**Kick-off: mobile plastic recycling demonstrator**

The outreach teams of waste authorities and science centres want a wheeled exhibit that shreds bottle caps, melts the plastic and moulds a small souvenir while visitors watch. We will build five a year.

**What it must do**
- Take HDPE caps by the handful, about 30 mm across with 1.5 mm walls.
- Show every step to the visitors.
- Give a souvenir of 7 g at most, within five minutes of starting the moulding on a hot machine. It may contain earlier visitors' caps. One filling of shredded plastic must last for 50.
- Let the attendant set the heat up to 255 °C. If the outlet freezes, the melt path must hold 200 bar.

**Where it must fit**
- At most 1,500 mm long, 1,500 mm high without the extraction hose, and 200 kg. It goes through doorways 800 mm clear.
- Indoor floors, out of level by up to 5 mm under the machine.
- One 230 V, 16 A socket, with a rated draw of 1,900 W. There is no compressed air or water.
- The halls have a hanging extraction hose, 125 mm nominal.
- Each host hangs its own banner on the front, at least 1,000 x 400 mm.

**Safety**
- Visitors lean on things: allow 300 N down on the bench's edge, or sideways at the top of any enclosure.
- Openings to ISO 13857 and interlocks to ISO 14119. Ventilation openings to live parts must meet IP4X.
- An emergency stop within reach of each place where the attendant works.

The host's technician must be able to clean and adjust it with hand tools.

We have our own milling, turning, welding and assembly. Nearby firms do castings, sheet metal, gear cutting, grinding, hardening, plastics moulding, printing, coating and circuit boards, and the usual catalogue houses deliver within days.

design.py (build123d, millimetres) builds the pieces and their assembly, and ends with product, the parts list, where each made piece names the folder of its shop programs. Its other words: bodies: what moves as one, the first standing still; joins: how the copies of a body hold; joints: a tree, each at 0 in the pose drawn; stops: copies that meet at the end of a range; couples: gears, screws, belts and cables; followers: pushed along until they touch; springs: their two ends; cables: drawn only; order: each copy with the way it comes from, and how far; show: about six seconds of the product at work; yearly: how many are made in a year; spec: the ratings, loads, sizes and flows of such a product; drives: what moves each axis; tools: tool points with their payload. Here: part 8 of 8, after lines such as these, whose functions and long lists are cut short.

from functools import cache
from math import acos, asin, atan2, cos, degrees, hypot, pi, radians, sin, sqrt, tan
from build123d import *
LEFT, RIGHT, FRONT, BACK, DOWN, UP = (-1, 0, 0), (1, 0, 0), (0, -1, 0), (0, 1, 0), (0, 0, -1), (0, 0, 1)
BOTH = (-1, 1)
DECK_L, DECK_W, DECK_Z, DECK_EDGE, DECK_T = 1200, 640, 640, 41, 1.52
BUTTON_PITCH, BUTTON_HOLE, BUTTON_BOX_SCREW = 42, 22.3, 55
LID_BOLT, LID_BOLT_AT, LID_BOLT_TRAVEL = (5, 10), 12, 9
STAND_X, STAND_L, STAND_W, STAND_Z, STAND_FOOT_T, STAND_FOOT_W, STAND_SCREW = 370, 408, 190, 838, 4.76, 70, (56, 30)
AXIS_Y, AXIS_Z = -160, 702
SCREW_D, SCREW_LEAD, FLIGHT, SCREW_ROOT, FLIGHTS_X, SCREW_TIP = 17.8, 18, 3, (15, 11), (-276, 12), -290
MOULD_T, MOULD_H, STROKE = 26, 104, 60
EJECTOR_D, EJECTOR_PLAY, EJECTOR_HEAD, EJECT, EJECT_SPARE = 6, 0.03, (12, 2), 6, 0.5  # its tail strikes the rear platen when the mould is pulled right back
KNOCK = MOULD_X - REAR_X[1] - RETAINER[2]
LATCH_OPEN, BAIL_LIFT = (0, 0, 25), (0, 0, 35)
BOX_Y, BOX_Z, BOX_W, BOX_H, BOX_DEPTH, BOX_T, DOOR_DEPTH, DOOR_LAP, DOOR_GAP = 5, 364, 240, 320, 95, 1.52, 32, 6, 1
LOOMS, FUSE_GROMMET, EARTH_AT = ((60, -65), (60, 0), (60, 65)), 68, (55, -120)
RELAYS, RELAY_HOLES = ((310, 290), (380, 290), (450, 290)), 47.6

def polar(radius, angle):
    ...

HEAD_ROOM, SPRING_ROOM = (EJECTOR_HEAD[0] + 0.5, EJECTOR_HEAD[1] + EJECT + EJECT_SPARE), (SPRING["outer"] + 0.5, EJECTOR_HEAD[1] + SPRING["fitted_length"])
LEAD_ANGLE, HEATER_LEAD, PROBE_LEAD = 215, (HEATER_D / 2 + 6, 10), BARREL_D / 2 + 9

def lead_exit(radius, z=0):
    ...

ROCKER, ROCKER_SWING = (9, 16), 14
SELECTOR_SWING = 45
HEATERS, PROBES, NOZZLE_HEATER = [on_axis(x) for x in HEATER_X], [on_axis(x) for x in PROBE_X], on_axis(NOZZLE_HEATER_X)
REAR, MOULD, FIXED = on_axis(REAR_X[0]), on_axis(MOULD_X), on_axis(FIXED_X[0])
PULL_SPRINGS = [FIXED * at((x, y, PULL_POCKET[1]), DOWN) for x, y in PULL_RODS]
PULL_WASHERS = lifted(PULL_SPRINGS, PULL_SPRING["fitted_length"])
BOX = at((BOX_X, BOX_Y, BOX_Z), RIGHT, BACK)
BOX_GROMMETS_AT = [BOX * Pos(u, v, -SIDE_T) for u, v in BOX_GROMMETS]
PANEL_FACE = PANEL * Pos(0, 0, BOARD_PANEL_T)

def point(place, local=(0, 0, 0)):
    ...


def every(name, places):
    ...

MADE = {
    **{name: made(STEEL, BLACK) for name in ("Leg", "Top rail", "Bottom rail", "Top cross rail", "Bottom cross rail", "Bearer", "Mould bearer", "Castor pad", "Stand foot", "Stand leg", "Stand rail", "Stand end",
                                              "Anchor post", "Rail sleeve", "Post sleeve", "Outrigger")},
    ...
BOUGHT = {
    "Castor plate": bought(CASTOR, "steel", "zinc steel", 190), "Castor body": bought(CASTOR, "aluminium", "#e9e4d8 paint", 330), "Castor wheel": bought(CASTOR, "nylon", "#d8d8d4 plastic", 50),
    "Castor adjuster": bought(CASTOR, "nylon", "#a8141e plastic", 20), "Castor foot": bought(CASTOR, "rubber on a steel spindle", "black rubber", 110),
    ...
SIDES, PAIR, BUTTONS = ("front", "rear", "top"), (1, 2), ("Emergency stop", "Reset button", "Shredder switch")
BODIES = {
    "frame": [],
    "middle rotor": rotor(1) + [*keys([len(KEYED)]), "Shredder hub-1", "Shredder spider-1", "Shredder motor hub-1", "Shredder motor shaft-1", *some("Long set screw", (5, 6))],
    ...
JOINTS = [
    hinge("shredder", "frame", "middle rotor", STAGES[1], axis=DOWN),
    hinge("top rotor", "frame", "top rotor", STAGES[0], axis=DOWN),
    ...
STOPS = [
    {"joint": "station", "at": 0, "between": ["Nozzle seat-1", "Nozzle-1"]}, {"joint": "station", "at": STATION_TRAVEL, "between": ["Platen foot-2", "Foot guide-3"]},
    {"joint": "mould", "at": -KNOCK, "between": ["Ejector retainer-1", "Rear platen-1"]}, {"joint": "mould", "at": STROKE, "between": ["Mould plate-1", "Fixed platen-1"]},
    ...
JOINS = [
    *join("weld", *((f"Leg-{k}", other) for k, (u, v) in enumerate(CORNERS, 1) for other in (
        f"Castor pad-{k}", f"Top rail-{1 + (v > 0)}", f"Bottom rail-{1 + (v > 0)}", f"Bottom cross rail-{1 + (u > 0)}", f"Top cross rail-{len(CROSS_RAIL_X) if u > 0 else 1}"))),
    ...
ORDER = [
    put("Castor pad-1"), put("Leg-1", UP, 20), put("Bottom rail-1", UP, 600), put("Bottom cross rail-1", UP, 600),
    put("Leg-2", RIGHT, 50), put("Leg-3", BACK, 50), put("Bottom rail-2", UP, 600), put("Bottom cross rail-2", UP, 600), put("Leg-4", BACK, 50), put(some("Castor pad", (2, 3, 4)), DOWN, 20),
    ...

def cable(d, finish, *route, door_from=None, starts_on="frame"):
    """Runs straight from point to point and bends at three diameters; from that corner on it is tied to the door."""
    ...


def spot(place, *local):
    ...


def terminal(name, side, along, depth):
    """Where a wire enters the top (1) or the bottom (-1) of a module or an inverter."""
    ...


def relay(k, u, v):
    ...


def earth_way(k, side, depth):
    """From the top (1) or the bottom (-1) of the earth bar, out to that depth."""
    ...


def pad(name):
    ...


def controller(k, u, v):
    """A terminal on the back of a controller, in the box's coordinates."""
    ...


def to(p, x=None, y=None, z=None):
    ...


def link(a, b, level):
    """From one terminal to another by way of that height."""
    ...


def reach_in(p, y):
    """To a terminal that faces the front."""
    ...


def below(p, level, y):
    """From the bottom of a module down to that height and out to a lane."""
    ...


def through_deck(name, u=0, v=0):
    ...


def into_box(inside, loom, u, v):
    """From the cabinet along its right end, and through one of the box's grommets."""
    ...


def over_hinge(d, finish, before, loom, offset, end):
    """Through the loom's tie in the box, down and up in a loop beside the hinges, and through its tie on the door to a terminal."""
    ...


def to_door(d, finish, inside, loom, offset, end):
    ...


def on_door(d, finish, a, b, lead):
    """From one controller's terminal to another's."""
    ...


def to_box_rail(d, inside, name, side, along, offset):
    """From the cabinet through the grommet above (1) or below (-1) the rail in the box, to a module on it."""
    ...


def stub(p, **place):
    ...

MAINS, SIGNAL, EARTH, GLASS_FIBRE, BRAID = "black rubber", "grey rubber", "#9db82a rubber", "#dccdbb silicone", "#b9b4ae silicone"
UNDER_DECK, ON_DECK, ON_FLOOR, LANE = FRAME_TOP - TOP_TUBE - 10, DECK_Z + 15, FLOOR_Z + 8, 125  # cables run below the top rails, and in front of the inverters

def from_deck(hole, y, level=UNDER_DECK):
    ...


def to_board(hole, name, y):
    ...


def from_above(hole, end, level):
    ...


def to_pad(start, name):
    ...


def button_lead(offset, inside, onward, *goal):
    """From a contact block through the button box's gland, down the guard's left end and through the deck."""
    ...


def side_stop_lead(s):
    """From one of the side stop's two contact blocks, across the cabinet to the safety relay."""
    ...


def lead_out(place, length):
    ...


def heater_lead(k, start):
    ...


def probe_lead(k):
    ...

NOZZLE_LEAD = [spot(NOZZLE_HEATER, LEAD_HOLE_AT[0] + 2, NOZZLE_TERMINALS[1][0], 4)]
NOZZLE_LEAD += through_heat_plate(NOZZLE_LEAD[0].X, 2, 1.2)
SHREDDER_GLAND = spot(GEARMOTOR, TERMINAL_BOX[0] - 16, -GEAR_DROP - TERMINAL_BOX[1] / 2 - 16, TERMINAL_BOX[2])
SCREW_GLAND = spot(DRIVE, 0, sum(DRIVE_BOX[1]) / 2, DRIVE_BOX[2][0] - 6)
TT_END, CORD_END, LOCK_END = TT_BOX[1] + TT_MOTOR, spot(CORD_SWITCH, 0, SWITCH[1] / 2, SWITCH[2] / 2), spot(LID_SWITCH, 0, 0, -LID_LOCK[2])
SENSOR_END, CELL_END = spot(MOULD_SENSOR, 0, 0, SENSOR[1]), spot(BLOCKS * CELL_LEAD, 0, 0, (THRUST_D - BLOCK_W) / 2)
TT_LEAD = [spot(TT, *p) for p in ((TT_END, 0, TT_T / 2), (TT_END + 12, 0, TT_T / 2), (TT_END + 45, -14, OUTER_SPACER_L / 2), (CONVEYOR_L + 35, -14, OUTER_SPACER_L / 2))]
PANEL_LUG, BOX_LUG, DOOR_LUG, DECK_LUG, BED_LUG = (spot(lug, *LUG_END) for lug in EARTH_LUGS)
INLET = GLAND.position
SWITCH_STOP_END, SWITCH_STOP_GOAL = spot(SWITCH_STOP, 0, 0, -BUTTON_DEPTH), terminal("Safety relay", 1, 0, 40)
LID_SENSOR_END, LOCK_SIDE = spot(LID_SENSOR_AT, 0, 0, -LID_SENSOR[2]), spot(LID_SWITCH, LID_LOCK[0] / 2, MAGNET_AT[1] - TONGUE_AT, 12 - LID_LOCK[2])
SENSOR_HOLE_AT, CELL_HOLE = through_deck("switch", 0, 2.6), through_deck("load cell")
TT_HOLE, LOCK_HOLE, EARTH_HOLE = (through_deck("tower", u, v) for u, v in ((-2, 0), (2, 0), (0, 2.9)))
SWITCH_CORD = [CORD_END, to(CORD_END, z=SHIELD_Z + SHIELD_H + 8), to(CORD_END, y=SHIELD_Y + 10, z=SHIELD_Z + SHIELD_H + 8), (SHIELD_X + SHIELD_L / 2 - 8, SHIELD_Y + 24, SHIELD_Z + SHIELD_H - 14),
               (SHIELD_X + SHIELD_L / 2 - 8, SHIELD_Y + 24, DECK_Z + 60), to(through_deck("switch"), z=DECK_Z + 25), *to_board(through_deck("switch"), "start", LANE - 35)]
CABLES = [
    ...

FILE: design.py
    to_box_rail(4, stub(terminal("Supply 24 V", -1, 8, 70), z=395), "Control fuses", 1, -6, (4.5, -2.5)),
    cable(4, MAINS, *link(terminal("Supply 24 V", -1, 8, 27), terminal("Supply 5 V", -1, 0, 50), 408)),
    over_hinge(4, MAINS, stub(terminal("Control fuses", 1, 9, 16), z=BOX_Z + LOOMS[1][1] - 2), 1, (-1, -2), controller(3, 1, 1)),
    *(on_door(4, MAINS, controller(a, 1, 1), controller(b, 1, 1), 15) for a, b in ((3, 1), (1, 0), (0, 2))),
    # earth: from the cord to the earth bar, and from there to the terminal block, panel, box, door, deck and bed
    cable(3, EARTH, to(INLET, x=INLET.X - 8), to(earth_way(5, -1, 0)[0], y=INLET.Y, z=INLET.Z), *reversed(earth_way(5, -1, PANEL_FACE.position.Y - INLET.Y))),
    cable(3, EARTH, *earth_way(4, -1, 35), *reach_in(PANEL_LUG, PANEL_FACE.position.Y - 35)),
    cable(3, EARTH, *earth_way(0, 1, 27), to(terminal("Terminal block", -1, -12, 27), z=415), terminal("Terminal block", -1, -12, 27)),
    cable(3, EARTH, *into_box(earth_way(3, 1, 100), 0, -7, 0)[:-1], to(spot(BOX_GROMMETS_AT[0], -7, 0, 0), x=BOX_LUG.X + 15), to(BOX_LUG, x=BOX_LUG.X + 15), BOX_LUG),
    over_hinge(3, EARTH, [BOX_LUG, to(BOX_LUG, x=BOX_LUG.X + 12)], 0, (0.5, -2.9), tuple(spot(BOX.inverse(), *DOOR_LUG))),
    cable(3, EARTH, *earth_way(2, 1, 55)[:2], *link(earth_way(2, 1, 55)[2], DECK_LUG, UNDER_DECK - 18)),
    cable(3, EARTH, *earth_way(1, 1, 62)[:2], *link(earth_way(1, 1, 62)[2], to(EARTH_HOLE, z=ON_DECK), UNDER_DECK - 24), to(EARTH_HOLE, x=EARTH_HOLE.X + 60, z=DECK_Z + 2),
          to(EARTH_HOLE, x=BED_LUG.X - 30, z=DECK_Z + 2), to(BED_LUG, x=BED_LUG.X - 30, y=BED_LUG.Y + 90, z=DECK_Z + 2), to(BED_LUG, y=BED_LUG.Y + 20), BED_LUG),
    # drives
    *(cable(6, MAINS, *link(terminal("Contactor", -1, 12 * k - 18, 45 - 10 * k), terminal(k, -1, -18, 45 - 10 * k), 372 - 10 * k)) for k in (0, 1)),

    cable(8, MAINS, SHREDDER_GLAND, to(SHREDDER_GLAND, z=STAND_Z - 50), to(through_deck("shredder"), z=DECK_Z + 70), *from_deck(through_deck("shredder"), LANE),
          to(terminal(0, -1, 18, 0), y=LANE, z=UNDER_DECK), *reversed(below(terminal(0, -1, 18, 75), 355, LANE))),
    cable(7, MAINS, SCREW_GLAND, to(SCREW_GLAND, x=SCREW_GLAND.X - 32), to(through_deck("screw"), y=AXIS_Y + 110, z=SCREW_GLAND.Z - 10), to(through_deck("screw"), y=AXIS_Y + 110, z=DECK_Z + 4),
          to(through_deck("screw"), z=ON_DECK), *from_deck(through_deck("screw"), LANE + 10, UNDER_DECK - 22),
          to(terminal(1, -1, 18, 0), y=LANE + 10, z=UNDER_DECK - 22), *reversed(below(terminal(1, -1, 18, 75), 360, LANE + 10))),
    cable(4, SIGNAL, *TT_LEAD, to(TT_HOLE, z=ON_DECK), *to_board(TT_HOLE, "conveyor", LANE - 25)),
    # heaters and their sensors
    to_box_rail(6, stub(terminal("Contactor", -1, 6, 55), z=402), "Heater fuses", 1, -9, (-4.5, -2.5)),
    to_box_rail(3, stub(relay(0, 1, 1), y=LANE + 70), "Heater fuses", -1, -9, (-4, -3.5)),
    to_box_rail(3, stub(terminal("Heater terminals", 1, 32, 20), z=252), "Heater fuses", -1, 9, (4, -3.5)),
    *(cable(3, MAINS, *reversed(reach_in(relay(k, 1, 1), relay(k, 1, 1).Y - 18)), *reach_in(relay(k + 1, 1, 1), relay(k, 1, 1).Y - 18)) for k in (0, 1)),
    *(cable(3, MAINS, *reversed(reach_in(relay(k, -1, 1), LANE + 95)), to(relay(k, -1, 1), y=LANE + 95, z=245), to(end, z=245), end)
      for k, heater in enumerate((0, 1, 3)) for end in [terminal("Heater terminals", 1, 16 * heater - 24, 20)]),  # nozzle, the two front bands, rear band
    *(heater_lead(k, lead_out(place * lead_exit(*HEATER_LEAD), 20)) for k, place in enumerate(HEATERS, 1)),
    heater_lead(0, NOZZLE_LEAD),
    *(probe_lead(k) for k in range(len(PROBES))),
    *(on_door(2.5, BRAID, controller(k, -1, 1), controller(3, k / 2 - 1, 0), 19 + 3 * k) for k in range(len(PROBES))),  # each probe's second pair
    *(to_door(2.5, SIGNAL, [relay(k, 1, -1), to(relay(k, 1, -1), y=LANE + 20 - 8 * k)], 1, polar(3.2, 10 + 65 * k), controller(k, 1, -1)) for k in range(len(RELAYS))),
    # safety circuit
    cable(3, SIGNAL, *link(terminal("Supply 24 V", 1, -8, 60), terminal("Safety relay", 1, 0, 60), 532)),
    cable(3, SIGNAL, *link(terminal("Safety relay", 1, -5, 45), terminal("Contactor", 1, 5, 45), 532)),
    to_door(2.5, SIGNAL, below(terminal("Safety relay", -1, 5, 68), 371, LANE - 36), 0, (-0.6, 3), controller(3, 1, -1)),
    *(side_stop_lead(s) for s in BOTH),
    cable(3, SIGNAL, *stub(SWITCH_STOP_END, x=525), to(SWITCH_STOP_END, x=525, z=556), to(SWITCH_STOP_GOAL, x=525, z=556), to(SWITCH_STOP_GOAL, z=556), SWITCH_STOP_GOAL),
    button_lead((-1.6, 1.6), [(-BUTTON_PITCH + 10, -4)], from_above, terminal("Safety relay", 1, 5, 80), UNDER_DECK - 2),
    button_lead((1.6, -1.6), [(-10, -4)], from_above, terminal("Safety relay", 1, -5, 85), UNDER_DECK - 8),
    # the shredder's switch, the lid's lock, and the limit on the melt's pressure
    cable(3, SIGNAL, *link(terminal("Safety relay", 1, -5, 70), terminal("Lid relay", 1, 5, 70), 538)),
    button_lead((1.6, 1.6), [(BUTTON_PITCH, 29), (BUTTON_PITCH, 19)], from_above, terminal("Lid relay", 1, 5, 80), UNDER_DECK - 12),  # the middle contact, at 24 V
    button_lead((-1.6, -1.6), [(BUTTON_PITCH + 10, 29), (BUTTON_PITCH + 10, 19)], to_board, "shredder", LANE - 55),  # the two outer ones, at 5 V
    cable(3, SIGNAL, *stub(LID_SENSOR_END, z=LOCK_SIDE.Z), LOCK_SIDE),
    cable(4, SIGNAL, *stub(LOCK_END, z=DECK_Z + 90), to(LOCK_HOLE, z=DECK_Z + 30), *from_above(LOCK_HOLE, terminal("Lid relay", 1, -5, 55), UNDER_DECK - 6)),
    cable(3, SIGNAL, *link(terminal("Lid relay", 1, -5, 85), terminal(0, 1, 20, 85), 545)),
    cable(3, SIGNAL, *link(terminal("Safety relay", 1, 5, 35), terminal("Pressure limiter", 1, 5, 35), 550)),
    cable(3, SIGNAL, *stub(CELL_END, y=AXIS_Y + 55), to(CELL_END, y=AXIS_Y + 55, z=DECK_Z + 2), to(CELL_END, y=190, z=DECK_Z + 2), to(CELL_HOLE, z=ON_DECK),
          *from_above(CELL_HOLE, terminal("Pressure limiter", 1, -5, 64), UNDER_DECK - 16)),
    cable(3, SIGNAL, *link(terminal("Pressure limiter", -1, -5, 60), terminal(1, -1, 8, 60), 382)),
    # control board
    cable(4, SIGNAL, terminal("Supply 5 V", -1, 0, 75), to(terminal("Supply 5 V", -1, 0, 75), z=pad("5 V").Z - 30), to(pad("5 V"), y=terminal("Supply 5 V", -1, 0, 75).Y, z=pad("5 V").Z - 30),
          *reach_in(pad("5 V"), terminal("Supply 5 V", -1, 0, 75).Y)),
    cable(3, SIGNAL, terminal(1, -1, -26, 100), *reach_in(pad("RS-485"), terminal(1, -1, 0, 100).Y)),
    cable(3, SIGNAL, *link(terminal(0, -1, 0, 110), terminal(1, -1, 0, 110), 380)),
    cable(3, SIGNAL, *to_pad(terminal("Safety relay", -1, -5, 68), "safe")),
    cable(3, SIGNAL, *to_pad(terminal("Pressure limiter", -1, 5, 26), "full")),
    cable(3, SIGNAL, *stub(SENSOR_END, x=SENSOR_HOLE_AT.X), to(SENSOR_HOLE_AT, z=SENSOR_END.Z), *to_board(SENSOR_HOLE_AT, "mould", LANE - 45), starts_on="station"),
    *(on_door(2.5, SIGNAL, controller(a, -1, -1), controller(b, -1, -1), 10) for a, b in ((1, 0), (0, 2))),  # the three zones' barrel-hot contacts in series
    to_door(2.5, SIGNAL, [pad("hot"), to(pad("hot"), y=LANE - 30)], 2, polar(3, -72), controller(1, -1, -1)),
    *(cable(1.8, "#e4e2de rubber", *(Vector(p) + Vector(s, 0, 0) for p in SWITCH_CORD)) for s in BOTH),
]

LATCH_FREE, LATCH_HOOKED = (45, 60), (45, 28.5)  # lever and bail


def latches(lever, bail):
    return {f"{side} {part}": angle - drawn[k] for k, side in enumerate(SIDES) for part, angle, drawn in (("lever", lever, LATCH_OPEN), ("bail", bail, BAIL_LIFT))}


product = {
    "name": "Mobile plastic recycling demonstrator",
    "yearly": 5,
    "pieces": {**{name: {"folder": name.lower().replace(" ", "_"), **piece} for name, piece in MADE.items()}, **BOUGHT},
    "bodies": BODIES,
    "joins": JOINS,
    "joints": JOINTS,
    "stops": STOPS,
    "couples": [{"follows": "top rotor", "drive": "shredder", "between": ["Sprocket-1", "Sprocket-2"], "belt": "Chain-1"},
                {"follows": "bottom rotor", "drive": "shredder", "between": ["Sprocket-4", "Sprocket-3"], "belt": "Chain-2"},
                {"follows": "upper idler", "drive": "shredder", "between": ["Idler-1", "Sprocket-2"], "belt": "Chain-1"},
                {"follows": "lower idler", "drive": "shredder", "between": ["Idler-2", "Sprocket-3"], "belt": "Chain-2"},
                {"follows": "tail pulley", "drive": "conveyor", "between": ["Pulley-2", "Pulley-1"], "belt": "Belt-1"}],
    "followers": [{"joint": "ejector", "between": ["Ejector pin-1", "Rear platen-1"], "toward": -1}],
    "springs": [{"copy": "Ejector spring-1", "from": ["ejector", point(MOULD, (0, 0, EJECTOR_HEAD[1]))], "to": ["mould", point(MOULD, (0, 0, SPRING_ROOM[1]))]},
                *({"copy": f"Pull spring-{k}", "from": ["station", point(floor)], "to": ["frame", point(washer)]} for k, floor, washer in zip(PAIR, PULL_SPRINGS, PULL_WASHERS))],
    "drives": [{"joint": "shredder", "by": ["Shredder gearmotor-1", "Shredder motor shaft-1"], "rated": 110, "peak": 165, "speed": 348},
               {"joint": "conveyor", "by": ["Conveyor gearbox-1", "Conveyor motor shaft-1"], "rated": 0.05, "peak": 0.2, "speed": 220},
               {"joint": "screw", "by": ["Screw gearmotor-1", "Screw motor shaft-1"], "rated": 29, "peak": 44, "speed": 348}],
    "tools": [{"on": "Mould plate-1", "at": point(MOULD, (0, 0, MOULD_T)), "payload_kg": 0.007}],
    # Supply rails
    #   230 V 16 A: plug, main switch, and the breaker behind the box's door; from there terminal block and contactor, and through 2 A fuses the two supplies, three controllers and the cut-out
    #   230 V switched, 15 A at most: contactor to the shredder's inverter (0.75 kW, 4.2 A out, 6.3 A peak) and the screw's (0.2 kW, 1.3 A out, 2 A peak),
    #     and through 4 A fuses to three heater relays (nozzle 80 W, the two front bands 300 W, rear band 150 W)
    #   24 V 1.7 A: safety relay, contactor coil, lid relay with the lock's solenoid (0.2 A), and pressure limiter with the load cell
    #     The three emergency stops and the overheat cut-out, in series, open the safety relay: both inverters lose their torque (STO) at once, and 0.5 s later the contactor, which a mirror contact watches, cuts them and all heaters
    #     The lid relay gives the shredder torque only while the lock reads shut and locked and the magnetic switch, in series with it in both channels, sees the lid
    #       It frees the lid 5 s after the middle contact of the shredder's switch closes at off; heaters and screw go on meanwhile
    #     The pressure limiter signals 35 bar (890 N) to the board, and takes the screw's torque at 45 bar (1145 N), which is 2.2 kN on the two side latches of 1.6 kN each
    #   5 V 2 A: control board and mould sensor; the board drives the conveyor's motor (0.2 A, 0.9 A stalled) through a contact of the safety relay, and commands the inverters by RS-485
    #     Shredder and conveyor follow the two outer contacts of the shredder's switch (reverse while held, off, forward); the cord switch starts one shot if the mould is shut and all three zones are hot; after a stop, a switch must go off and on again
    #     The shot of 3 cm3 is metered: the board counts five turns of the screw (0.53 cm3 each), during which the 35 bar signal only slows it; then it fills up at a third of the speed,
    #       packs at 35 bar for 10 s, and turns back half a turn; eight turns end any shot
    #   The motors have no brakes or encoders; each zone's duplex thermocouple feeds the controller that switches its relay, and the cut-out, which trips at 275 C
    #   Earth: from the cord to the earth bar; panel, box, door, deck and bed have a stud and wire each; motors and heaters a core in their cables; frame, cladding and guard bare metal under their screws
    #   Cables of 4 mm and more, and those of sensors and signals, have two cores or more and are drawn as one
    "cables": CABLES,
    "order": ORDER,
    "show": [{"move": {"lid bolt": LID_BOLT_TRAVEL, **latches(*LATCH_FREE)}, "seconds": 0.3},
             {"move": {"lid": 100}, "seconds": 0.5},
             {"move": {"lid": 0, "mould": STROKE}, "seconds": 0.6},
             {"move": {"lid bolt": 0, **latches(*LATCH_HOOKED)}, "seconds": 0.2},
             {"move": {"shredder switch": SELECTOR_SWING, "rocker": ROCKER_SWING, **latches(0, 0)}, "seconds": 0.3},
             {"move": {"shredder": 940, "conveyor": 590, "screw": 940}, "seconds": 2.7, "steady": True},
             {"move": {"shredder switch": 0, "rocker": 0, **latches(*LATCH_HOOKED)}, "seconds": 0.3},
             {"move": latches(*LATCH_FREE), "seconds": 0.2},
             {"move": {"mould": -KNOCK}, "seconds": 0.7},
             {"move": {"mould": 0}, "seconds": 0.2}],
    "spec": {"grams": 160000, "volts": 230, "watts": 1900,
             "hot": {heater: 255 for heater in (*every("Band heater", HEATERS), "Nozzle heater-1")},
             "loads": [{"joint": "shredder", "newton_metres": 110}, {"joint": "screw", "newton_metres": 29},
                       {"on": "Screw-1", "newtons": 5000, "way": list(RIGHT), "at": [SCREW_TIP, AXIS_Y, AXIS_Z]}, {"in": "Barrel-1", "bar": 200}]},  # against a blocked nozzle
}
